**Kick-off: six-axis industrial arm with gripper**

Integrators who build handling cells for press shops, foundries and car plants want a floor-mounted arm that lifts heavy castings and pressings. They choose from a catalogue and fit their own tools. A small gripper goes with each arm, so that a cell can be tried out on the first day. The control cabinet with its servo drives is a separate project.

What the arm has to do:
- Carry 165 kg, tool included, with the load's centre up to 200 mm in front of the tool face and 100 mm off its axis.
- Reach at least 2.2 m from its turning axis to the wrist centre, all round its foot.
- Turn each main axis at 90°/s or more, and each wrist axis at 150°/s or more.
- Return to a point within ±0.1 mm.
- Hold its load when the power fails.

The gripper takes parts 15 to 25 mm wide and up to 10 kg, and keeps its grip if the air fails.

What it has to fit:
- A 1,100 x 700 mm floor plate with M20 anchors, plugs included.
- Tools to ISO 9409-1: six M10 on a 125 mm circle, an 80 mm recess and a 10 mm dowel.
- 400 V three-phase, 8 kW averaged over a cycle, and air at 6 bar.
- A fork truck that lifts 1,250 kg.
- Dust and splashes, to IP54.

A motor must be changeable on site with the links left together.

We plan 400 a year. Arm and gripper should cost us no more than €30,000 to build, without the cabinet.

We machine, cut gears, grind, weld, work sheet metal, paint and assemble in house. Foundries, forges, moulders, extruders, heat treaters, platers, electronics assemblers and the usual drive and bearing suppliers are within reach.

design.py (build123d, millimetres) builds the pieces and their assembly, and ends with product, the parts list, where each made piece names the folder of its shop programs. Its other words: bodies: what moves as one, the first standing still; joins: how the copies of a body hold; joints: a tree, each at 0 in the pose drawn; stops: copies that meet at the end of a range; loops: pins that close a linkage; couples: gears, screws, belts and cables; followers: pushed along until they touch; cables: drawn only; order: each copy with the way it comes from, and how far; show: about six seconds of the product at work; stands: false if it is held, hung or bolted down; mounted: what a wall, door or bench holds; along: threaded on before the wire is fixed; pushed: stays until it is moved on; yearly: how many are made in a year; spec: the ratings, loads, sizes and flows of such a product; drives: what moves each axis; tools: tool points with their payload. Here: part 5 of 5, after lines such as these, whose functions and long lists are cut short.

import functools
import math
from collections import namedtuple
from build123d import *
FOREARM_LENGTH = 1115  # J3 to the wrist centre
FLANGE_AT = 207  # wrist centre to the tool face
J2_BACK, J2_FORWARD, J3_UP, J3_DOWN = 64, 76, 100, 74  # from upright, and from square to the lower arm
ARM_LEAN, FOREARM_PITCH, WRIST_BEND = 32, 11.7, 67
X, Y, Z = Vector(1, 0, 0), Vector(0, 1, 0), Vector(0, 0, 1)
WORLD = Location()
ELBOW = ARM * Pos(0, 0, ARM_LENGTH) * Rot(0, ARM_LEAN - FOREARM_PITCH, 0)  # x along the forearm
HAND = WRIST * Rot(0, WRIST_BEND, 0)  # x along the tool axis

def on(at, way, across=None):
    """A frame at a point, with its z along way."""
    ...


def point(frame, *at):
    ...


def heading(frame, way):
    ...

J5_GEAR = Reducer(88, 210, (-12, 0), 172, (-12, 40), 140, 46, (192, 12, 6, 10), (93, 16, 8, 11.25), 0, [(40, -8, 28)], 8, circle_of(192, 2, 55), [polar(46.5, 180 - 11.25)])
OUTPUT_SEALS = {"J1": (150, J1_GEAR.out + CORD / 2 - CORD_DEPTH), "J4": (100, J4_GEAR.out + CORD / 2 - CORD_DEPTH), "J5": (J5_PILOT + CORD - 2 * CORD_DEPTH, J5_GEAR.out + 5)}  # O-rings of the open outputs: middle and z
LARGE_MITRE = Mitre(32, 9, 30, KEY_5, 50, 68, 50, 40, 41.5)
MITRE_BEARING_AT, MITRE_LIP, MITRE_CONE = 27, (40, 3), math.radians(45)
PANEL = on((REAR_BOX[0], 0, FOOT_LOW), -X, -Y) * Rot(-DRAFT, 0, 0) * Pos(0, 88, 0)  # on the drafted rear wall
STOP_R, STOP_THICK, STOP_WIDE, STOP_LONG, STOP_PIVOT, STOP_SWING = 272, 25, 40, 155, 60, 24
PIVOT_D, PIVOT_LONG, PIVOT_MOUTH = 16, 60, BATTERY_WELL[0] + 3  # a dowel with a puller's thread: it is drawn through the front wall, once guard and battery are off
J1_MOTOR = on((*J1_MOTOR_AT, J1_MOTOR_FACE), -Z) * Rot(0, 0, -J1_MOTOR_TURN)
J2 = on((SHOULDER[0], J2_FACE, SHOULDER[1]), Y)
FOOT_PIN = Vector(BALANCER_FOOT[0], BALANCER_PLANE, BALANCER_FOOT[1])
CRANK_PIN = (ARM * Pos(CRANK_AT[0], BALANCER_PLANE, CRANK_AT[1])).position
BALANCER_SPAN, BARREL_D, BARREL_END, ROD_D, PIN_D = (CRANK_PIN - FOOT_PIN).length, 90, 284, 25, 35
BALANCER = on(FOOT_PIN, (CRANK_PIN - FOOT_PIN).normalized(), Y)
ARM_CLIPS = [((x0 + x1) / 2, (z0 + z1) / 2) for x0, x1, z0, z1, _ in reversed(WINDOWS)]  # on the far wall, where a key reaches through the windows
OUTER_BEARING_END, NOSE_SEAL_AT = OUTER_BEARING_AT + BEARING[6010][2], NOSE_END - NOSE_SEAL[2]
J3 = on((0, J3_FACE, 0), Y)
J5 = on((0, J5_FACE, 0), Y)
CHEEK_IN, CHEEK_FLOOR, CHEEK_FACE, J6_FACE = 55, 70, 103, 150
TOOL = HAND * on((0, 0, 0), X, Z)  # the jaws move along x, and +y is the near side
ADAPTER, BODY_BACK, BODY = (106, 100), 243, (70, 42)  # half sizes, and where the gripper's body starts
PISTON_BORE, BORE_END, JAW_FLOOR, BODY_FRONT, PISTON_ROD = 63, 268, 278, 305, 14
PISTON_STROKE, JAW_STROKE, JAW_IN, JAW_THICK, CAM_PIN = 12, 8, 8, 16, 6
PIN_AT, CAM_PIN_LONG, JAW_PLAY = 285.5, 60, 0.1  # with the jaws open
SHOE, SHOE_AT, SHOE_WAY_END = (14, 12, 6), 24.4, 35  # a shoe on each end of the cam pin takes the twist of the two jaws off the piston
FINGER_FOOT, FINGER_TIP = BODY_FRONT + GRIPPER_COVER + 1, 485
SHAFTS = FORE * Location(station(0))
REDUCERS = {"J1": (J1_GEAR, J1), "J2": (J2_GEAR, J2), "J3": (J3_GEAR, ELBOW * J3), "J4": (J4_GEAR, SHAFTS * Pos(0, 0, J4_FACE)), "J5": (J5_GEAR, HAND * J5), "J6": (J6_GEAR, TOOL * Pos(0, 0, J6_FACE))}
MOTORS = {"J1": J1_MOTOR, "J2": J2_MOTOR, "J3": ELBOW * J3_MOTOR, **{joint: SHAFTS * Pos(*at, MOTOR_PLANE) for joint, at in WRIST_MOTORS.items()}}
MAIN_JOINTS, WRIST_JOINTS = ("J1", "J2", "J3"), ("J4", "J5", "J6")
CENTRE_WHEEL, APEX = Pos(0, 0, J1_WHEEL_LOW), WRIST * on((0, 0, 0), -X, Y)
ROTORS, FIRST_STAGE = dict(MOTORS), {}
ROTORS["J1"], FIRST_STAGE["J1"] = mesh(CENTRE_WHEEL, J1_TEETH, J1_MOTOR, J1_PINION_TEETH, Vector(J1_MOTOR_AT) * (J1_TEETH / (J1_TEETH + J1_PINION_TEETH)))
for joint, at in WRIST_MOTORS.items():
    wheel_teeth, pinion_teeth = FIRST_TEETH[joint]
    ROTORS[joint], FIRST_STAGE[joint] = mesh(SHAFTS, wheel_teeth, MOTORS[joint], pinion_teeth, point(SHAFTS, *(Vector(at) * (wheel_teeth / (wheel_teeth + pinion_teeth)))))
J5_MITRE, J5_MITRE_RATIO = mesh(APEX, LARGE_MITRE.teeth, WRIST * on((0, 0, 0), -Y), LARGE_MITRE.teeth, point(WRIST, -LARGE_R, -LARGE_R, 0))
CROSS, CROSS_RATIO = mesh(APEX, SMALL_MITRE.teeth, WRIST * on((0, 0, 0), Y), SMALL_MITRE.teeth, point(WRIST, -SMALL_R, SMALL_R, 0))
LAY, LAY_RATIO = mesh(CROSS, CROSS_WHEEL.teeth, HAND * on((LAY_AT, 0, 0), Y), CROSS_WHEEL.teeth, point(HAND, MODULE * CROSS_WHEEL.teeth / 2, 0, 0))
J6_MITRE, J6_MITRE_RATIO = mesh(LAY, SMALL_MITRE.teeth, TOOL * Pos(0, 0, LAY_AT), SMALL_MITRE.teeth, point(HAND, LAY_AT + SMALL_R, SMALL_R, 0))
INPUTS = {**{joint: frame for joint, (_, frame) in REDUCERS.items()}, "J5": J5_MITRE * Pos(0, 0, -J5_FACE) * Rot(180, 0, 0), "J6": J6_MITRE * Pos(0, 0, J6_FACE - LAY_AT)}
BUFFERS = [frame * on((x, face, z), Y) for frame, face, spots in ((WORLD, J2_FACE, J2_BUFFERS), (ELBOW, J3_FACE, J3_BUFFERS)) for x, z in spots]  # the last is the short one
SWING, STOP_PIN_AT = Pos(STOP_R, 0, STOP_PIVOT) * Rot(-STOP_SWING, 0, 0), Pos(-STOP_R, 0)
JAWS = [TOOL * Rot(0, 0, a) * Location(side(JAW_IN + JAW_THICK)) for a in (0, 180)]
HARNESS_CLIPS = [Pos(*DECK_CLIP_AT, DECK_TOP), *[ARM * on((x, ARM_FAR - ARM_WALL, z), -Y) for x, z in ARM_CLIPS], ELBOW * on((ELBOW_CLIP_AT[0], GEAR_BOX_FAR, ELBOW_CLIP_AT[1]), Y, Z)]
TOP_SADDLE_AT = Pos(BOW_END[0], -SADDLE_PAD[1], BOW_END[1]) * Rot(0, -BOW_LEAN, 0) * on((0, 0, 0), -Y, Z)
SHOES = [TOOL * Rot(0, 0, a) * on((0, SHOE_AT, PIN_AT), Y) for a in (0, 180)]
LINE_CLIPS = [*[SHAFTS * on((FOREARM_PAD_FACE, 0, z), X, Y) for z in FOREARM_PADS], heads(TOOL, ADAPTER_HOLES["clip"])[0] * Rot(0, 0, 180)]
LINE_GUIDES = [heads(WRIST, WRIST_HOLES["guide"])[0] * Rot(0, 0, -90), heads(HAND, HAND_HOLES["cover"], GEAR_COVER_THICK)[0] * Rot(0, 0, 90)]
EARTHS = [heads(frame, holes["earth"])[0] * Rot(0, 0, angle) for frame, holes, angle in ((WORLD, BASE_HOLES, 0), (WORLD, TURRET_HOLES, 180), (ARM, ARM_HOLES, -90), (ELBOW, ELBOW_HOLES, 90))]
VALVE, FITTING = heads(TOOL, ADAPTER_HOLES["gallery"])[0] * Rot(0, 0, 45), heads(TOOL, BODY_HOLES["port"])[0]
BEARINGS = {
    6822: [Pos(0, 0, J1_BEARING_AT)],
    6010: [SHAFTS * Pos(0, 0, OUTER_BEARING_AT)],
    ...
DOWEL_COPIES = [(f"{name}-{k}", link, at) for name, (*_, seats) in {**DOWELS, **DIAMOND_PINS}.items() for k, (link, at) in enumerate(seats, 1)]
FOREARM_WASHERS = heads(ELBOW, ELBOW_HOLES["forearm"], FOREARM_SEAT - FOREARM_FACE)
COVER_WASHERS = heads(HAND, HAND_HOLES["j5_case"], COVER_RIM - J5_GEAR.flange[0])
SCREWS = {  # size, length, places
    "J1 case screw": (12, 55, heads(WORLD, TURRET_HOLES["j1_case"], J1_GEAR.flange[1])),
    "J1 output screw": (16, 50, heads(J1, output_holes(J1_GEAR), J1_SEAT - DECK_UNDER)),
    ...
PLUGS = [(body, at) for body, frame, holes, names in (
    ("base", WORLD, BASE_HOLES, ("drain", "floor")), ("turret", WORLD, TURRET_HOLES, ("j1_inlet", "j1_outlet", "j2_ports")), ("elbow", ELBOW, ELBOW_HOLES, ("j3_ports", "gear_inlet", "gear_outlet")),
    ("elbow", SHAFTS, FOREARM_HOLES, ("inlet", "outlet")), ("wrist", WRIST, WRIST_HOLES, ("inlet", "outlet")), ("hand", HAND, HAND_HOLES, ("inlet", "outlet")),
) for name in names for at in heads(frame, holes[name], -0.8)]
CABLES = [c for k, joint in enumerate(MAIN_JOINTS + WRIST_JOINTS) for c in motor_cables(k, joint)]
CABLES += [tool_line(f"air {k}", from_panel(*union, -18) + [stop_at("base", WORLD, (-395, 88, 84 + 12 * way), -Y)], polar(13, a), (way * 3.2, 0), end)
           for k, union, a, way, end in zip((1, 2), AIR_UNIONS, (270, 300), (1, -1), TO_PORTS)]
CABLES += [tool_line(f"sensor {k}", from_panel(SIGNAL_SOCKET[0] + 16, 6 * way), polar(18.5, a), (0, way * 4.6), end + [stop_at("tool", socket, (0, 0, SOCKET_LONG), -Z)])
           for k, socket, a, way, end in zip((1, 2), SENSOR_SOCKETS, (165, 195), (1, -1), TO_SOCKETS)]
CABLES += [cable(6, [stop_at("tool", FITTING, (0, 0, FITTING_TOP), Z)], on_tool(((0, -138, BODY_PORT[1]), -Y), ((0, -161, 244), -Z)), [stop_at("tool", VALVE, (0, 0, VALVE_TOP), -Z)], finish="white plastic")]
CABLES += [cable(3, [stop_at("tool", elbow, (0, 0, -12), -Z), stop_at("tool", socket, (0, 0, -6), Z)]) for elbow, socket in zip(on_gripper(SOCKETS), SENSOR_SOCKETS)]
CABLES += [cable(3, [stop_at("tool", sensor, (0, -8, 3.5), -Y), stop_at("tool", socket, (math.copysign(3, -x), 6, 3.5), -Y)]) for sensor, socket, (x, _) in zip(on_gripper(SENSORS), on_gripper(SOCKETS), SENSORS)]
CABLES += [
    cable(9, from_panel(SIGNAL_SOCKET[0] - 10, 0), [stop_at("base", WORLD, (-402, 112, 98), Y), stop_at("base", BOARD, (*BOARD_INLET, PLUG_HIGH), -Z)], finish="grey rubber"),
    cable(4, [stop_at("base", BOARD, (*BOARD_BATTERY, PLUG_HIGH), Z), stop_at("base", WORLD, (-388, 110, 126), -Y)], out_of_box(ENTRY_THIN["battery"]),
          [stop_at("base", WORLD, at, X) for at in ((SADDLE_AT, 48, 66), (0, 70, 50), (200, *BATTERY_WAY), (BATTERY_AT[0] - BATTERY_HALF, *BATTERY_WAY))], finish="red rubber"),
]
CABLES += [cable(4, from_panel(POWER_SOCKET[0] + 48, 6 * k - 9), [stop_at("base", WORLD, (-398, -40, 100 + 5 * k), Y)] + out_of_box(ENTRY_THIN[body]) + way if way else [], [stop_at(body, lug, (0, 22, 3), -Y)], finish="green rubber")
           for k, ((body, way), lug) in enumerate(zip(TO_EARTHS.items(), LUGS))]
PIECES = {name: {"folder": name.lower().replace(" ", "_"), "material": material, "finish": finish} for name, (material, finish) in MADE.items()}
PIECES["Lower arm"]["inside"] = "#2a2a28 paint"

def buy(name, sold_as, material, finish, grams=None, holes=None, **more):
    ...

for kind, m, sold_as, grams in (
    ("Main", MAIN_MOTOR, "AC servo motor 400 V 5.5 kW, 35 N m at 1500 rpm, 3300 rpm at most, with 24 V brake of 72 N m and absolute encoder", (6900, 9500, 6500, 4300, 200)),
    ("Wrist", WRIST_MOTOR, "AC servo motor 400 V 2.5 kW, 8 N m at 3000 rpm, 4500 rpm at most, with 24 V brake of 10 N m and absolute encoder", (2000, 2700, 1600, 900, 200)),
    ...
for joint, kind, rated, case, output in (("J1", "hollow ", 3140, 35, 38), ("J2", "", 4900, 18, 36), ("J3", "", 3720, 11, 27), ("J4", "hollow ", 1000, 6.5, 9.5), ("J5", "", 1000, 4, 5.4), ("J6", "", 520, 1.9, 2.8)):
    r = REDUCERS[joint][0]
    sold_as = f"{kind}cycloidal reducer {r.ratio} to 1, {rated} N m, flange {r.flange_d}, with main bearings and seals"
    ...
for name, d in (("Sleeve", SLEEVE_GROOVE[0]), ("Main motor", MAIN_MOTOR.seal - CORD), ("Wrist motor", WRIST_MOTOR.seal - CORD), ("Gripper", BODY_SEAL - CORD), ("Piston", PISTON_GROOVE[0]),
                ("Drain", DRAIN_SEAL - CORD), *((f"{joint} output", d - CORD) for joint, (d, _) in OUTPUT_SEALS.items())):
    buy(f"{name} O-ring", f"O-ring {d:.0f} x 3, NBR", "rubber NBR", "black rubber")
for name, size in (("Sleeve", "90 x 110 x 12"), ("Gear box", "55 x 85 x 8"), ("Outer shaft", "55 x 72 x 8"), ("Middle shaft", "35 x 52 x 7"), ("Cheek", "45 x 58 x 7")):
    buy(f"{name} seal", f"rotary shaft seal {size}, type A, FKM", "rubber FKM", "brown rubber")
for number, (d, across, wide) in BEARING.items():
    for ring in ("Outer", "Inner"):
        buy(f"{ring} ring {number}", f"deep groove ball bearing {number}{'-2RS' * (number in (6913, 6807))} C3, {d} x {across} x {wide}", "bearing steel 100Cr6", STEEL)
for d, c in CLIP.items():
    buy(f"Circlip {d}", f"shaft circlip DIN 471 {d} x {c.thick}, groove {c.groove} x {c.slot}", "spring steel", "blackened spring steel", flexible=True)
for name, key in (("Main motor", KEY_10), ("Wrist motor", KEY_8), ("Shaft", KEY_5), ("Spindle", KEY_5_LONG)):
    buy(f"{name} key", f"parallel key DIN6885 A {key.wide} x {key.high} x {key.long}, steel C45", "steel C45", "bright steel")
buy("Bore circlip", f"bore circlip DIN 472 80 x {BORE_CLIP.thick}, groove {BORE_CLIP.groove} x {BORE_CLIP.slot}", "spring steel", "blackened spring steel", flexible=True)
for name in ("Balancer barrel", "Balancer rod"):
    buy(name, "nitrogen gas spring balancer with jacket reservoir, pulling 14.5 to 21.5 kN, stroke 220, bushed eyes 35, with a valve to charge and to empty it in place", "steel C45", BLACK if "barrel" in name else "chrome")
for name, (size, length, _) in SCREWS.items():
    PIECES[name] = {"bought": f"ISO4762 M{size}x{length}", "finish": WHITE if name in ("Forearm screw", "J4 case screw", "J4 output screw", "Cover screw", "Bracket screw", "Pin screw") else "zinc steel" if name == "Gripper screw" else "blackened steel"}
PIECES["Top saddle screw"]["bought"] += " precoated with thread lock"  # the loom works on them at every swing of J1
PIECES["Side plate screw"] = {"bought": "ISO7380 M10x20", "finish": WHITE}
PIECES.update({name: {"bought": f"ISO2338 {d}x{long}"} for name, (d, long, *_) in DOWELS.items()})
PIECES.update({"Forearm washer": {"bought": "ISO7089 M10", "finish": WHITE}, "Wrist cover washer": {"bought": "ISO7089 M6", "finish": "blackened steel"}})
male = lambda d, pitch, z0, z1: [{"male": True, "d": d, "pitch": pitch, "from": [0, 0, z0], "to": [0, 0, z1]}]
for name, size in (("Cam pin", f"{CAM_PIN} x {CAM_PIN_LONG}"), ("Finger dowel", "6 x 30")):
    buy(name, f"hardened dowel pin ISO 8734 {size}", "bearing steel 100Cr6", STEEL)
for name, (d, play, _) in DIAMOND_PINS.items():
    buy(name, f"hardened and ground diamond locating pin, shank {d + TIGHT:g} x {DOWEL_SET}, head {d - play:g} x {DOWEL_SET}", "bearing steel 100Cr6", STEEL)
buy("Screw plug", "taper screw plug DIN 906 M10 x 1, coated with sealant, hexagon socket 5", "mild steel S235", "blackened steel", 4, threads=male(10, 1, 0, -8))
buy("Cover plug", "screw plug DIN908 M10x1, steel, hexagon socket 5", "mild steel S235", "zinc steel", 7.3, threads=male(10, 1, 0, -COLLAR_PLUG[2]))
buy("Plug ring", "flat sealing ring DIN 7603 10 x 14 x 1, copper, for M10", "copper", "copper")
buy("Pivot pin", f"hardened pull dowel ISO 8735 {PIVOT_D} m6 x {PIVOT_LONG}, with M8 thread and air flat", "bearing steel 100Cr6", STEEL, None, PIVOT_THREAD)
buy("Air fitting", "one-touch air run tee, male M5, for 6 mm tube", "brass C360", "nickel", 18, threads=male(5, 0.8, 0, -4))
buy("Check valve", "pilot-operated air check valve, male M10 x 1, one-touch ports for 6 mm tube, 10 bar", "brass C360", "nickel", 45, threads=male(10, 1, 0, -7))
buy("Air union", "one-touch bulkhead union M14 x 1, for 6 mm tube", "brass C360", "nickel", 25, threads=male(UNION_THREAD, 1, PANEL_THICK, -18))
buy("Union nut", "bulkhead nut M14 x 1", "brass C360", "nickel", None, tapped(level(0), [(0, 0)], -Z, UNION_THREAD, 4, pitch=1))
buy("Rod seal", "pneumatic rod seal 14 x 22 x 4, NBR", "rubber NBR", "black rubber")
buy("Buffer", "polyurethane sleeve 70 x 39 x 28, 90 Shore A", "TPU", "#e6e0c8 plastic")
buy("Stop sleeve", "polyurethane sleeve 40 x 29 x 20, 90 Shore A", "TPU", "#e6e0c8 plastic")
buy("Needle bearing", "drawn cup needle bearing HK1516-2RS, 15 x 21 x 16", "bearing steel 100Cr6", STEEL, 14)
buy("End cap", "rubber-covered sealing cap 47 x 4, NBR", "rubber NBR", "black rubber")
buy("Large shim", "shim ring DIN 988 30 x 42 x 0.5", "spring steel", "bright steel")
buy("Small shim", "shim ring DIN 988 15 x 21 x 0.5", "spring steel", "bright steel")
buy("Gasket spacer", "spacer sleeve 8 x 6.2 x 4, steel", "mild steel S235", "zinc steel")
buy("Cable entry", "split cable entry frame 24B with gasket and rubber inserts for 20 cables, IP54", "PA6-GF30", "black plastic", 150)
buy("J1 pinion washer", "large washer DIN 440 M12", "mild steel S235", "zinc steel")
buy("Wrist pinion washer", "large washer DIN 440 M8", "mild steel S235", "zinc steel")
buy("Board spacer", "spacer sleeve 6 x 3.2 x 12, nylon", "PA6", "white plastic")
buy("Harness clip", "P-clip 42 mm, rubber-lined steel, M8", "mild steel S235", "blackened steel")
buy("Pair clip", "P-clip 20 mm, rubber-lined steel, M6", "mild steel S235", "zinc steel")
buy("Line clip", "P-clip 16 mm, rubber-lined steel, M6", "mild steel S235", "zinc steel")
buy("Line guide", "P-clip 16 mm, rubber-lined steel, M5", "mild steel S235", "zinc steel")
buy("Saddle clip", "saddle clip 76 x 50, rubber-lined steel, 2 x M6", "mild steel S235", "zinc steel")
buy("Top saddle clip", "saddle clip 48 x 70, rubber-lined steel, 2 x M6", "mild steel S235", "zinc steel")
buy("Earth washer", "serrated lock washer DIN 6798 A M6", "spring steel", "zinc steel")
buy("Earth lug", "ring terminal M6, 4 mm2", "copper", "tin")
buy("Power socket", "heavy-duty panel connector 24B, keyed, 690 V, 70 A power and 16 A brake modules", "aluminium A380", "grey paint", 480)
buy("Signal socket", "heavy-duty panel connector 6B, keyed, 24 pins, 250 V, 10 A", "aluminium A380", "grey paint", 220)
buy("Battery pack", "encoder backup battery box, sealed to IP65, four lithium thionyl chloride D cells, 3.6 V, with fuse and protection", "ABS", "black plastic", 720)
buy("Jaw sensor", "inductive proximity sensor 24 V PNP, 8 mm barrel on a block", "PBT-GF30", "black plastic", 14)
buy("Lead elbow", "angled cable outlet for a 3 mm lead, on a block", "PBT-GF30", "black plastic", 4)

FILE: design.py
buy("Sensor socket", "panel sensor socket M8, 3 pins, 24 V, male M10 x 1", "brass C360", "nickel", 8, threads=male(10, 1, 0, -6))


def named(name, *numbers):
    """Copies of a piece; of a screw, all of them unless numbers are given."""
    return [f"{name}-{k}" for k in numbers or range(1, len(SCREWS[name][2]) + 1 if name in SCREWS else 2)]


def first(*names):
    return [copy for name in names for copy in named(name)]


def motor_frame(joint):
    kind, k = ("Main", MAIN_JOINTS.index(joint) + 1) if joint in MAIN_JOINTS else ("Wrist", WRIST_JOINTS.index(joint) + 1)
    return kind, k, [f"{kind} motor {part}-{k}" for part in ("case", "stator", "brake", "encoder")]


def motor_fixed(joint):
    kind, k, parts = motor_frame(joint)
    return parts + [f"{kind} motor O-ring-{k}"] + named(f"{kind} motor screw", *range(4 * k - 3, 4 * k + 1))


def motor_turning(joint):
    kind, k, _ = motor_frame(joint)
    return [f"{kind} motor rotor-{k}", f"{kind} motor key-{k}"]


def reducer_fixed(joint):
    return first(f"{joint} reducer case", f"{joint} O-ring") + named(f"{joint} main bearing", 1, 2)


def wiring(earth, *clips):
    return [f"Earth {part}-{earth}" for part in ("lug", "washer", "screw")] + named("Harness clip", *clips) + named("Harness clip screw", *clips)


def plugs_in(body):
    return [f"Screw plug-{k}" for k, (carrier, _) in enumerate(PLUGS, 1) if carrier == body]


def dowels_in(*links):
    return [copy for copy, link, _ in DOWEL_COPIES if link in links]


POSTS = [*named("Buffer post", 1, 2, 3), "Short buffer post-1"]
FLANGE_WASHERS, WRIST_WASHERS = (named(name, *range(1, len(places) + 1)) for name, places in (("Forearm washer", FOREARM_WASHERS), ("Wrist cover washer", COVER_WASHERS)))
BODIES = {
    "base": first("Base"),
    "J1 stop": first("Swing stop"),
    "turret": first("Turret", "Side plate", "Pair clip screw", "Sleeve seal", "Outer ring 6822", "J1 case screw", "J2 case screw", "Foot pin", "Circlip 35", "Pinion sleeve", "Pinion sleeve screw", "Outer ring 6913")
    + first("Stop pin", "Stop sleeve", "Stop pin screw") + named("Side plate screw", 1, 2, 3, 4) + first("Pair clip", "Top saddle clip", "Top saddle screw")
    + POSTS[:2] + named("Buffer", 1, 2) + named("Pin screw", 1, 2, 3) + plugs_in("turret") + dowels_in("Turret") + wiring(2, 1) + reducer_fixed("J1") + reducer_fixed("J2") + motor_fixed("J1") + motor_fixed("J2"),
    "centre wheel": first("Centre wheel", "J1 reducer input", "Centre wheel screw", "Inner ring 6822"),
    "J1 rotor": motor_turning("J1") + first("J1 pinion", "J1 pinion washer", "J1 pinion screw", "Inner ring 6913"),
    "lower arm": first("Lower arm", "J2 reducer output", "J3 reducer output", "Arm screw", "J2 stop block", "J3 stop block", "Stop screw", "Crank pin") + ["Circlip 35-2"] + named("Pin screw", 4, 5, 6) + dowels_in("Lower arm") + wiring(3, 2, 3),
    "J2 rotor": motor_turning("J2") + first("J2 reducer input"),
    "balancer barrel": first("Balancer barrel"),
    "balancer rod": first("Balancer rod"),
    "elbow": first("Elbow housing", "Forearm", "Motor plate", "Cable bracket", "Bracket screw", "J3 case screw", "Motor plate screw", "Forearm screw", "J4 case screw", "Outer ring 6010", "Outer ring 6807", "End cap", "Bore circlip")
    + first("Gear box seal", "Outer shaft seal") + [c for name in ("Line clip", "Line clip screw") for c in named(name, 1, 2)] + POSTS[2:] + named("Buffer", 3, 4) + FLANGE_WASHERS + plugs_in("elbow")
    + dowels_in("Elbow housing", "Forearm") + wiring(4, 4) + reducer_fixed("J3") + reducer_fixed("J4") + [c for j in ("J3", *WRIST_JOINTS) for c in motor_fixed(j)],
    "J3 rotor": motor_turning("J3") + first("J3 reducer input"),
    **{f"{j} rotor": motor_turning(j) + [f"{j} pinion-1", f"Wrist pinion washer-{k}", f"Wrist pinion screw-{k}"] + ["Inner ring 6807-1"] * (j == "J4") for k, j in enumerate(WRIST_JOINTS, 1)},
    "outer shaft": first("Outer shaft", "J4 wheel", "J4 reducer input", "Circlip 50", "Inner ring 6010", "Outer ring 6806") + named("Shaft key", 1, 2),
    "wrist": first("Wrist body", "J4 reducer output", "J5 reducer output", "J4 output screw", "J5 output screw", "Bearing spacer", "Middle shaft seal", "Cheek seal", "Outer ring 6306", "Outer ring 6809")
    + first("J4 output O-ring", "J5 output O-ring", "Line guide", "Guide screw") + plugs_in("wrist") + dowels_in("Wrist body", "J5 reducer output"),
    "middle shaft": first("Middle shaft", "J5 wheel", "Large mitre gear", "Large shim", "Inner ring 6806", "Inner ring 6306", "Outer ring 6802") + ["Outer ring 6806-2"] + named("Shaft key", 3, 4) + named("Circlip 30", 1, 2) + named("Needle bearing", 1, 2),
    "inner shaft": first("Inner shaft", "J6 wheel", "Small mitre gear", "Small shim", "Inner ring 6802") + ["Inner ring 6806-2"] + named("Spindle key", 1, 7) + named("Circlip 15", 1, 7),
    "J5 input": ["J5 reducer input-1", "Large mitre gear-2", "Large shim-2", "Shaft key-5", "Circlip 30-3"],
    "hand": first("Tilting housing", "Wrist cover", "Gear cover", "Wrist cover screw", "Crown screw", "Gear cover screw", "Cartridge screw", "J6 case screw", "Inner ring 6809") + ["Line guide-2"] + WRIST_WASHERS + plugs_in("hand")
    + dowels_in("Tilting housing") + [c for name in ("Cartridge", "Cover plug", "Plug ring") for c in named(name, 1, 2)] + named("Outer ring 6202", 1, 2, 3, 4) + reducer_fixed("J5") + reducer_fixed("J6"),
    **{body: [f"Spindle-{k}", f"Cross wheel-{k}", f"Small mitre gear-{k + 1}", f"Small shim-{k + 1}"] + named("Spindle key", k + 1, k + 4) + named("Circlip 15", k + 1, k + 4) + named("Inner ring 6202", 2 * k - 1, 2 * k)
       for k, body in enumerate(("cross shaft", "lay shaft"), 1)},
    "J6 input": ["J6 reducer input-1", "Small mitre gear-4", "Small shim-4", "Spindle key-4", "Circlip 15-4"],
    "tool": first("Tool flange", "J6 reducer output", "J6 output screw", "Adapter plate", "Tool screw", "Gripper body", "Gripper O-ring", "Rod seal", "Gripper cover", "Gripper screw", "Sensor screw", "Air fitting", "Check valve")
    + ["Line clip-3", "Line clip screw-3"] + dowels_in("Tool flange") + [c for name in ("Jaw sensor", "Lead elbow", "Sensor socket") for c in named(name, 1, 2)],
    "piston": first("Piston", "Piston O-ring", "Cam pin"),
    **{f"shoe {k}": [f"Guide shoe-{k}"] for k in (1, 2)},
    **{f"jaw {k}": [f"Jaw-{k}", f"Finger-{k}"] + named("Finger screw", 2 * k - 1, 2 * k) + named("Finger dowel", 2 * k - 1, 2 * k) for k in (1, 2)},
}
J3_ANGLE = FOREARM_PITCH - ARM_LEAN  # up from square to the lower arm


def hinge(name, carrier, moves, frame, limits=None):
    return {"name": name, "type": "hinge", "on": carrier, "moves": moves, "at": tuple(frame.position), "axis": tuple(heading(frame, Z)), **({"range": limits} if limits else {})}


def slide(name, carrier, frame, way, limits):
    return {"name": name, "type": "slide", "on": carrier, "moves": name, "at": tuple(frame.position), "axis": tuple(heading(frame, way)), "range": limits}


def reduced(follows, joint, way=1):
    return {"follows": follows, "drive": joint, "ratio": way * REDUCERS[joint][0].ratio, "between": [f"{joint} reducer input-1", f"{joint} reducer output-1"], "unit": True}


def geared(follows, drive, ratio, *between):
    return {"follows": follows, "drive": drive, "ratio": ratio, "between": list(between)}


def servo(joint, rated, peak, speed, **more):
    return {"joint": joint, "by": [motor_frame(joint)[2][1], motor_turning(joint)[0]], "rated": rated, "peak": peak, "speed": speed, "brake": True, **more}


def put(copies, frame=None, way=Z, travel=60):
    return {"put": first(copies) if isinstance(copies, str) else copies, **({"from": tuple(heading(frame, way)), "travel": travel} if frame else {})}


def put_key(copy, frame, along=0):
    """A key drops into its seat; where the seat lies deep, it comes along the shaft first."""
    return {"put": [copy], "path": [tuple(heading(frame, X) * 8), tuple(heading(frame, Z) * along)]} if along else put([copy], frame, X, 12)


def put_screws(name, *numbers):
    size, length, places = SCREWS[name]
    return put(named(name, *numbers), places[(numbers or (1,))[0] - 1], Z, length + 5)


def put_between(copies, places, length):
    """Where another flange lies in line with them, screws and washers come in from the side."""
    return [{"put": [copy], "path": [tuple(heading(at, Z) * (length + 15)), (0, math.copysign(180, at.position.Y), 0)]} for copy, at in zip(copies, places)]


def put_screws_between(name):
    size, length, places = SCREWS[name]
    return put_between(named(name), places, length)


def put_dowels(*links):
    return [put([copy], at, Z, 45) for copy, link, at in DOWEL_COPIES if link in links]


def put_plugs(*bodies):
    return [put([f"Screw plug-{k}"], at, Z, 20) for k, (body, at) in enumerate(PLUGS, 1) if body in bodies]


def group(name, frame, way, travel, *steps):
    return [{"group": name, "steps": [s for step in steps for s in (step if isinstance(step, list) else [step])]}, put([f"@{name}"], frame, way, travel)]


def bearing(number, k=1):
    return [f"Outer ring {number}-{k}", f"Inner ring {number}-{k}"]


def reducer(joint):
    r, frame = REDUCERS[joint]
    steps = [put(first(f"{joint} reducer case", f"{joint} reducer output", f"{joint} reducer input") + named(f"{joint} main bearing", 1, 2)), put(f"{joint} O-ring", frame, Z if r is J5_GEAR else -Z, 130)]
    return steps + [put(first(f"{joint} output O-ring") + ["Drain O-ring-1"] * (joint == "J1"), frame, Z, 30)] * (joint in OUTPUT_SEALS)


def fit_motor(joint):
    kind, k, parts = motor_frame(joint)
    rotor, key = motor_turning(joint)
    steps = [put(parts + [rotor]), put([f"{kind} motor O-ring-{k}"], MOTORS[joint], Z, 90), put_key(key, ROTORS[joint])]
    if joint in FIRST_STAGE:
        name = "J1" if joint == "J1" else "Wrist"
        own = {"J1": put(bearing(6913), J1_MOTOR, -Z, 180), "J4": put(bearing(6807), SHAFTS)}.get(joint)
        steps += group(f"{joint} pinion", MOTORS[joint], Z, 90, put(f"{joint} pinion"), own) if own else [put(f"{joint} pinion", MOTORS[joint], Z, 90)]
        steps += [put([f"{name} pinion washer-{k}"], MOTORS[joint], Z, 130), put([f"{name} pinion screw-{k}"], MOTORS[joint], Z, 160)]
    return group(f"{joint} motor", MOTORS[joint], -Z, 220, *steps) + [put_screws(f"{kind} motor screw", *range(4 * k - 3, 4 * k + 1))]


def fit_mitre(size, k, frame, key, clip):
    return [put([f"{size} shim-{k}"], frame, -Z, 40), put_key(key, frame, -40), put([f"{size} mitre gear-{k}"], frame, -Z, 40), put([clip], frame, -Z, 40)]


def fit_cartridge(k, frame):
    return group(f"cartridge {k}", frame, Z, 100, put([f"Cartridge-{k}"]), group(f"spindle {k}", frame, Z, 70, put([f"Spindle-{k}"]), put(bearing(6202, 2 * k), frame, Z, 40)),
                 put(bearing(6202, 2 * k - 1), frame, -Z, 40), fit_mitre("Small", k + 1, frame, f"Spindle key-{k + 1}", f"Circlip 15-{k + 1}")) + [
        put_screws("Cartridge screw", *range(3 * k - 2, 3 * k + 1)), put_key(f"Spindle key-{k + 4}", frame, 30), put([f"Cross wheel-{k}"], frame, Z, 40), put([f"Circlip 15-{k + 4}"], frame, Z, 20)]


def fit_wheel(joint, key, *rings):
    return [put_key(key, SHAFTS, -110), put(f"{joint} wheel", SHAFTS, -Z, 110), *[put([ring], SHAFTS, -Z, 110) for ring in rings]]


def fit_buffers(*numbers):
    return [put([copy], BUFFERS[k - 1]) for k in numbers for copy in (POSTS[k - 1], f"Buffer-{k}")]


def fit_earth(k):
    return [put([f"Earth {part}-{k}"], EARTHS[k - 1], Z, 160) for part in ("washer", "lug")] + [put_screws("Earth screw", k)]


def fit_clip(k, *path):
    """A harness clip; the path is in its own frame."""
    at = HARNESS_CLIPS[k - 1]
    return [{"put": [f"Harness clip-{k}"], "path": [tuple(point(at, *move) - at.position) for move in path]}, put_screws("Harness clip screw", k)]


ORDER = [
    # The turret lies on its back for the J1 gear and the base; then the whole is stood up. The centre wheel brings its bearing along, which slides into the turret.
    *group("swivel", WORLD, Z, 50,
           put("Turret"), put_dowels("Turret"), put("Sleeve seal", WORLD, -Z, 130), group("stop pin", WORLD, -Z, 170, put("Stop pin"), put("Stop sleeve", WORLD, -Z, 30)), put_screws("Stop pin screw"),
           group("J1 gear", WORLD, -Z, 130, reducer("J1"), group("centre wheel", WORLD, Z, 60, put("Centre wheel"), put(bearing(6822), WORLD)), put_screws("Centre wheel screw")), put_screws("J1 case screw"),
           group("wired base", WORLD, -Z, 80,
                 put("Base"), put_dowels("Base"), put("Swing stop", SWING, Z, 160), put("Pivot pin", WORLD, X, PIVOT_LONG + 4), fit_earth(1), put("Saddle clip", WORLD, Z, 160), put_screws("Saddle screw"),
                 put("Cable entry", WORLD, Z, 160), put_screws("Entry screw"), put_plugs("base"),
                 put(named("Board spacer", 1, 2, 3, 4), WORLD, Z, 160), put("Encoder board", WORLD, Z, 160), put_screws("Board screw"),
                 put("Battery pack", WORLD, Z, 160), put_screws("Battery screw"), put("Panel gasket", PANEL), put(named("Gasket spacer", *range(9, 15)), PANEL),
                 group("panel", PANEL, Z, 60, put("Connector plate"), put(first("Power socket", "Signal socket"), PANEL), put_screws("Socket screw"), put(named("Air union", 1, 2), PANEL), put(named("Union nut", 1, 2), PANEL, -Z)),
                 put_screws("Panel screw")),
           put_screws("J1 output screw"),
           group("sleeve", WORLD, -Z, 330, put("Cable sleeve"), put("Sleeve O-ring", WORLD, Z, 240)), put_screws("Sleeve screw")),
    put("Top saddle clip", TOP_SADDLE_AT), put_screws("Top saddle screw"), {"put": first("Pair clip"), "path": [(0, 0, 8), (-60, 0, 0), (0, 0, 60)]}, put_screws("Pair clip screw"),
    *fit_clip(1, (0, 0, 60)), *fit_earth(2), put("Pinion sleeve", WORLD, Z, 180), put_screws("Pinion sleeve screw"), *fit_motor("J1"),
    *group("J2 gear", WORLD, Y, 130, reducer("J2")), put_screws("J2 case screw"), *fit_buffers(1, 2),
    put("Foot pin", WORLD, -Y, 160), put_screws("Pin screw", 1, 2, 3), put(first("Balancer barrel", "Balancer rod"), WORLD, Y), put("Circlip 35", WORLD, Y),
    *group("lower arm", WORLD, Y, 120,
           put("Lower arm"), put_dowels("Lower arm"), put("J2 stop block", WORLD, -Y), put("J3 stop block", WORLD, -Y), put_screws("Stop screw"),
           fit_clip(2, (0, 0, 20), (ARM_CLIPS[1][0] - ARM_CLIPS[0][0] - 24, ARM_CLIPS[1][1] - ARM_CLIPS[0][1], 0), (0, 0, 160)), fit_clip(3, (-24, 0, 20), (0, 0, 160))),
    put_screws("Arm screw", *range(1, 13)), *fit_earth(3), put("Crank pin", WORLD, Y, 230), put_screws("Pin screw", 4, 5, 6), put(["Circlip 35-2"], WORLD, -Y, 10), *fit_motor("J2"),
    put("Side plate", WORLD, -Y), put(named("Side plate screw", 1, 2, 3, 4), WORLD, -Y),
    *group("elbow", WORLD, -Y, 200, put("Elbow housing"), put_dowels("Elbow housing"), put("End cap", SHAFTS), group("J3 gear", WORLD, Y, 150, reducer("J3")), put_screws("J3 case screw"),
           fit_buffers(3, 4), put("Cable bracket", WORLD, -Y), put_screws("Bracket screw"), fit_earth(4), fit_clip(4, (0, 0, 60))),
    put_screws("Arm screw", *range(13, 25)), *fit_motor("J3"),
    *group("outer shaft", SHAFTS, Z, 80, put("Outer shaft"), put(bearing(6010), SHAFTS, -Z)), put("Bore circlip", SHAFTS, Z, 720), put("Gear box seal", SHAFTS, Z, 720),
    *group("forearm", SHAFTS, Z, 720, put("Forearm"), put_dowels("Forearm"), put(named("Line clip", 1, 2), SHAFTS, X), put_screws("Line clip screw", 1, 2)),
    *put_between(FLANGE_WASHERS, FOREARM_WASHERS, SCREWS["Forearm screw"][1]), *put_screws_between("Forearm screw"),
    put("Outer shaft seal", SHAFTS, Z, 80), put_key("Shaft key-2", SHAFTS, 60), *group("J4 gear", SHAFTS, Z, 80, reducer("J4")), put_screws("J4 case screw"),
    *fit_wheel("J4", "Shaft key-1", "Circlip 50-1"),
    *group("wrist", SHAFTS, Z, 900,
           put("Wrist body"), put_dowels("Wrist body"),
           group("wrist shafts", SHAFTS, -Z, 230,
                 put("Middle shaft"), put(["Needle bearing-1"], SHAFTS, -Z, 160), put(["Needle bearing-2"], SHAFTS, Z, 160), put(bearing(6306), SHAFTS), fit_mitre("Large", 1, APEX, "Shaft key-4", "Circlip 30-2"),
                 group("inner shaft", SHAFTS, Z, 1060, put("Inner shaft"), put_key("Spindle key-1", APEX, -40),
                       group("first mitre", APEX, -Z, 40, put("Small mitre gear"), put(bearing(6806, 2), APEX, Z, 20)), put("Circlip 15", APEX, -Z, 40)),
                 put(bearing(6802), SHAFTS, -Z)),
           group("spacer", SHAFTS, -Z, 1000, put("Bearing spacer"), put("Middle shaft seal", SHAFTS, -Z)), put(bearing(6809), WORLD, Y), put("Cheek seal", WORLD, Y), put_plugs("wrist")),
    *put_screws_between("J4 output screw"), put("Line guide", LINE_GUIDES[0]), put_screws("Guide screw"),
    put(bearing(6806), SHAFTS, -Z, 90), *fit_wheel("J5", "Shaft key-3", "Circlip 30-1"), *fit_wheel("J6", "Spindle key-7", "Small shim-1", "Circlip 15-7"),
    put("Motor plate", SHAFTS, -Z, 40), put_screws("Motor plate screw"), *[step for joint in WRIST_JOINTS for step in fit_motor(joint)],
    put("Tilting housing", TOOL, Z, 240), *put_dowels("Tilting housing"),
    *group("J5 gear", WORLD, -Y, 120, reducer("J5"), put_dowels("J5 reducer output"), fit_mitre("Large", 2, J5_MITRE, "Shaft key-5", "Circlip 30-3")), put_screws("J5 output screw"), put("Wrist cover", WORLD, -Y), put(WRIST_WASHERS, WORLD, -Y), put_screws("Wrist cover screw"),
    put_screws("Crown screw"), *fit_cartridge(1, CROSS), *fit_cartridge(2, LAY), put("Gear cover", WORLD, Y), put(["Line guide-2"], WORLD, Y), put_screws("Gear cover screw"),
    put(named("Plug ring", 1, 2), WORLD, Y, 20), put(named("Cover plug", 1, 2), WORLD, Y, 20),
    *group("J6 gear", TOOL, Z, 80, reducer("J6"), fit_mitre("Small", 4, J6_MITRE, "Spindle key-4", "Circlip 15-4")), put_screws("J6 case screw"),
    *group("flange", TOOL, Z, 60, put("Tool flange"), put_dowels("Tool flange")), put_screws("J6 output screw"),
    *group("gripper", TOOL, Z, 40,
           put("Gripper body"), put("Rod seal", TOOL, -Z), put("Gripper O-ring", TOOL, -Z), group("piston", TOOL, -Z, 70, put("Piston"), put("Piston O-ring", TOOL, -Z, 20)),
           put(named("Jaw", 1, 2), TOOL), put(named("Guide shoe", 1, 2), TOOL), put("Cam pin", TOOL, -Y, 80), put(named("Jaw sensor", 1, 2) + named("Lead elbow", 1, 2), TOOL, Y), put_screws("Sensor screw"),
           put(named("Sensor socket", 1, 2), TOOL, -Y, 10), put("Air fitting", FITTING, Z, 10), put("Adapter plate", TOOL, -Z), put("Gripper cover", TOOL), put_screws("Gripper screw"), put(named("Finger", 1, 2), TOOL),
           [step for jaw, pair in zip(JAWS, ((1, 2), (3, 4))) for step in (put(named("Finger dowel", *pair), jaw, -Z, 35), put_screws("Finger screw", *pair))],
           put("Check valve", VALVE, Z, 10), put(["Line clip-3"], LINE_CLIPS[2]), put_screws("Line clip screw", 3)),
    put_screws("Tool screw"), *put_plugs("turret", "elbow", "hand"),
    put("Lid gasket", WORLD, Z, 15), put(named("Gasket spacer", *range(1, 9)), WORLD, Z, 15), *group("lid", WORLD, Z, 15, put("Box lid"), put("Rating plate", WORLD)), put_screws("Cover screw", *range(1, 9)),
    put("Front guard", WORLD, X, 200), put_screws("Cover screw", *range(9, 13)),
]
PRESSED = [
    *zip(POSTS, ["Turret-1"] * 2 + ["Elbow housing-1"] * 2), *zip(named("Buffer", 1, 2, 3, 4), POSTS), *[(copy, f"{link}-1") for copy, link, _ in DOWEL_COPIES], ("Pivot pin-1", "Base-1"), ("Stop sleeve-1", "Stop pin-1"),
    ("Sleeve seal-1", "Turret-1"), ("Gear box seal-1", "Elbow housing-1"), ("Outer shaft seal-1", "Forearm-1"), ("End cap-1", "Elbow housing-1"), ("Middle shaft seal-1", "Bearing spacer-1"), ("Cheek seal-1", "Wrist body-1"),
    ("Rod seal-1", "Gripper body-1"), ("Cam pin-1", "Piston-1"),
    ("Inner ring 6822-1", "Centre wheel-1"), ("Inner ring 6913-1", "J1 pinion-1"), ("Inner ring 6807-1", "J4 pinion-1"), ("Inner ring 6010-1", "Outer shaft-1"), ("Inner ring 6806-1", "Middle shaft-1"),
    ("Inner ring 6306-1", "Middle shaft-1"), ("Inner ring 6806-2", "Small mitre gear-1"), *[(f"Inner ring 6202-{k}", f"Spindle-{(k + 1) // 2}") for k in (1, 2, 3, 4)],
    ("Outer ring 6809-1", "Wrist body-1"), ("Needle bearing-1", "Middle shaft-1"), ("Needle bearing-2", "Middle shaft-1"), *[(f"Finger dowel-{k}", f"Finger-{(k + 1) // 2}") for k in (1, 2, 3, 4)],
]

product = {
    "name": "Six-axis handling arm, 165 kg, with two-finger gripper",
    "yearly": 400,
    "pieces": PIECES,
    "bodies": BODIES,
    "joins": [[*pair, "press"] for pair in PRESSED] + [["Inner ring 6802-1", "Inner shaft-1", "glue"], ["Rating plate-1", "Box lid-1", "glue"]],

    # The ranges of J1 to J6 are the controller's; J1, J2 and J3 have a stop 2 degrees behind each end.
    "joints": [
        hinge("J1", "base", "turret", WORLD, [-180, 180]),
        hinge("J2", "turret", "lower arm", J2, [ARM_LEAN - J2_BACK, ARM_LEAN + J2_FORWARD]),
        hinge("J3", "lower arm", "elbow", ELBOW * J3, [J3_ANGLE - J3_UP, J3_ANGLE + J3_DOWN]),
        hinge("J4", "elbow", "wrist", REDUCERS["J4"][1], [-200, 200]),
        hinge("J5", "wrist", "hand", HAND * J5, [-125 - WRIST_BEND, 125 - WRIST_BEND]),
        hinge("J6", "hand", "tool", REDUCERS["J6"][1], [-360, 360]),
        hinge("J1 stop", "base", "J1 stop", on(SWING.position, X), [0, 2 * STOP_SWING]),
        hinge("centre wheel", "turret", "centre wheel", CENTRE_WHEEL),
        *[hinge(f"{j} rotor", "turret" if j in ("J1", "J2") else "elbow", f"{j} rotor", MOTORS[j]) for j in MOTORS],
        hinge("outer shaft", "elbow", "outer shaft", SHAFTS * Pos(0, 0, OUTER_BEARING_END)),
        hinge("middle shaft", "elbow", "middle shaft", BEARINGS[6306][0]),
        hinge("inner shaft", "elbow", "inner shaft", SHAFTS * Pos(0, 0, FOREARM_LENGTH - MITRE_BEARING_AT)),
        hinge("J5 input", "hand", "J5 input", J5_MITRE * Pos(0, 0, LARGE_MITRE.back)),
        hinge("cross shaft", "hand", "cross shaft", CROSS * Pos(0, 0, CHEEK_FLOOR)),
        hinge("lay shaft", "hand", "lay shaft", LAY * Pos(0, 0, CHEEK_FLOOR)),
        hinge("J6 input", "hand", "J6 input", INPUTS["J6"]),
        hinge("balancer barrel", "turret", "balancer barrel", on(FOOT_PIN, Y), [-41, 6]),
        slide("balancer rod", "balancer barrel", BALANCER * Pos(0, 0, BARREL_END), Z, [-48, 149]),
        slide("piston", "tool", TOOL * Pos(0, 0, BORE_END), Z, [0, PISTON_STROKE]),
        *[slide(f"shoe {k}", "tool", TOOL * Pos(0, way * (SHOE_AT + SHOE[2] / 2), PIN_AT), Z, [0, PISTON_STROKE]) for k, way in ((1, 1), (2, -1))],
        *[slide(f"jaw {k}", "tool", at * Pos(0, PIN_AT, JAW_THICK / 2), -X, [0, JAW_STROKE]) for k, at in enumerate(JAWS, 1)],
    ],
    "stops": [
        {"joint": "piston", "at": 0, "between": ["Piston-1", "Adapter plate-1"]}, {"joint": "piston", "at": PISTON_STROKE, "between": ["Piston-1", "Gripper body-1"]},
        *[{"joint": "J1 stop", "at": at, "between": ["Swing stop-1", "Base-1"]} for at in (0, 2 * STOP_SWING)],
    ],
    "followers": [{"joint": "J1 stop", "between": ["Swing stop-1", "Stop pin-1", "Stop sleeve-1"], "pushed": True}],
    "loops": [
        {"between": ["balancer rod", "lower arm"], "at": tuple(CRANK_PIN), "axis": [0, 1, 0]},
        *[{"between": [f"shoe {k}", "piston"], "at": tuple(point(at, 0, 0, SHOE[2] / 2)), "axis": tuple(heading(at, Z))} for k, at in enumerate(SHOES, 1)],
        *[{"between": [f"jaw {k}", "piston"], "type": "slot", "at": tuple(point(at, 0, PIN_AT, JAW_THICK / 2)), "axis": tuple(heading(at, Z)), "along": tuple(heading(at, (JAW_STROKE, PISTON_STROKE, 0)))} for k, at in enumerate(JAWS, 1)],
    ],
    "couples": [
        reduced("centre wheel", "J1", -1), geared("J1 rotor", "centre wheel", FIRST_STAGE["J1"], "J1 pinion-1", "Centre wheel-1"),
        reduced("J2 rotor", "J2"), reduced("J3 rotor", "J3", -1),
        reduced("outer shaft", "J4"), geared("J4 rotor", "outer shaft", FIRST_STAGE["J4"], "J4 pinion-1", "J4 wheel-1"),
        reduced("J5 input", "J5"), geared("middle shaft", "J5 input", (1 / J5_GEAR.ratio - 1) / J5_MITRE_RATIO, "Large mitre gear-1", "Large mitre gear-2"),
        geared("J5 rotor", "middle shaft", FIRST_STAGE["J5"], "J5 pinion-1", "J5 wheel-1"),
        reduced("J6 input", "J6"), geared("lay shaft", "J6 input", 1 / J6_MITRE_RATIO, "Small mitre gear-3", "Small mitre gear-4"),
        geared("cross shaft", "lay shaft", 1 / LAY_RATIO, "Cross wheel-1", "Cross wheel-2"), geared("inner shaft", "cross shaft", -1 / CROSS_RATIO, "Small mitre gear-1", "Small mitre gear-2"),
        geared("J6 rotor", "inner shaft", FIRST_STAGE["J6"], "J6 pinion-1", "J6 wheel-1"),
    ],
    # Motor torque x ratio x 0.85, or what the reducer bears if that is less; the ratios are 137, 164, 138, 150, 150 and 92.
    "drives": [
        servo("J1", 3140, 7840, 130), servo("J2", 4850, 12100, 110), servo("J3", 3720, 9300, 130),
        servo("J4", 1000, 2500, 175), servo("J5", 1000, 2500, 170, **{"with": "J4"}), servo("J6", 520, 1300, 280, **{"with": "J5"}),
        {"joint": "piston", "by": ["Gripper body-1", "Piston-1"], "rated": 1600, "peak": 1850, "speed": 80},
    ],
    "tools": [{"on": "Tool flange-1", "at": tuple(point(TOOL, 0, 0, FLANGE_AT)), "payload_kg": 165}],
    "cables": CABLES,
    "order": ORDER,
    "show": [
        {"move": {"J1": -45, "J2": 62, "J3": -27}, "seconds": 1.5},
        {"move": {"piston": PISTON_STROKE}, "seconds": 0.4},
        {"move": {"J1": 10, "J2": 25, "J3": -30, "J4": 70, "J5": -30, "J6": 90}, "seconds": 1.2},
        {"move": {"J1": 70, "J2": 55, "J3": -12, "J4": 0, "J5": -8, "J6": 180}, "seconds": 1.3},
        {"move": {"piston": 0}, "seconds": 0.4},
        {"move": {"J1": 0, "J2": 0, "J3": 0, "J5": 0, "J6": 0}, "seconds": 1.5},
    ],
    "stands": False,
    "mounted": ["Base-1"],
    "spec": {
        "grams": 1100000,
        "volts": 400, "watts": 8000, "ip": 54,
        "loads": [{"in": "Gripper body-1", "bar": 6}, {"on": "Tool flange-1", "newtons": 1620, "way": [0, 0, -1]}, {"on": "Finger-1", "newtons": 800, "way": tuple(heading(TOOL, X)), "at": tuple(point(TOOL, 14, 0, FINGER_TIP - 12))}],
        "mates": [["Tool flange-1", "PCD 125"]],
        "flows": [{"of": "air", "bar": 6, "in": tuple(point(at, 0, 0, 1)), "out": tuple(point(TOOL, 0, 24, z)), "bore": 2} for at, z in zip((VALVE, FITTING), (BODY_BACK + 1.2, BORE_END - 6))],  # to either side of the piston
    },
}
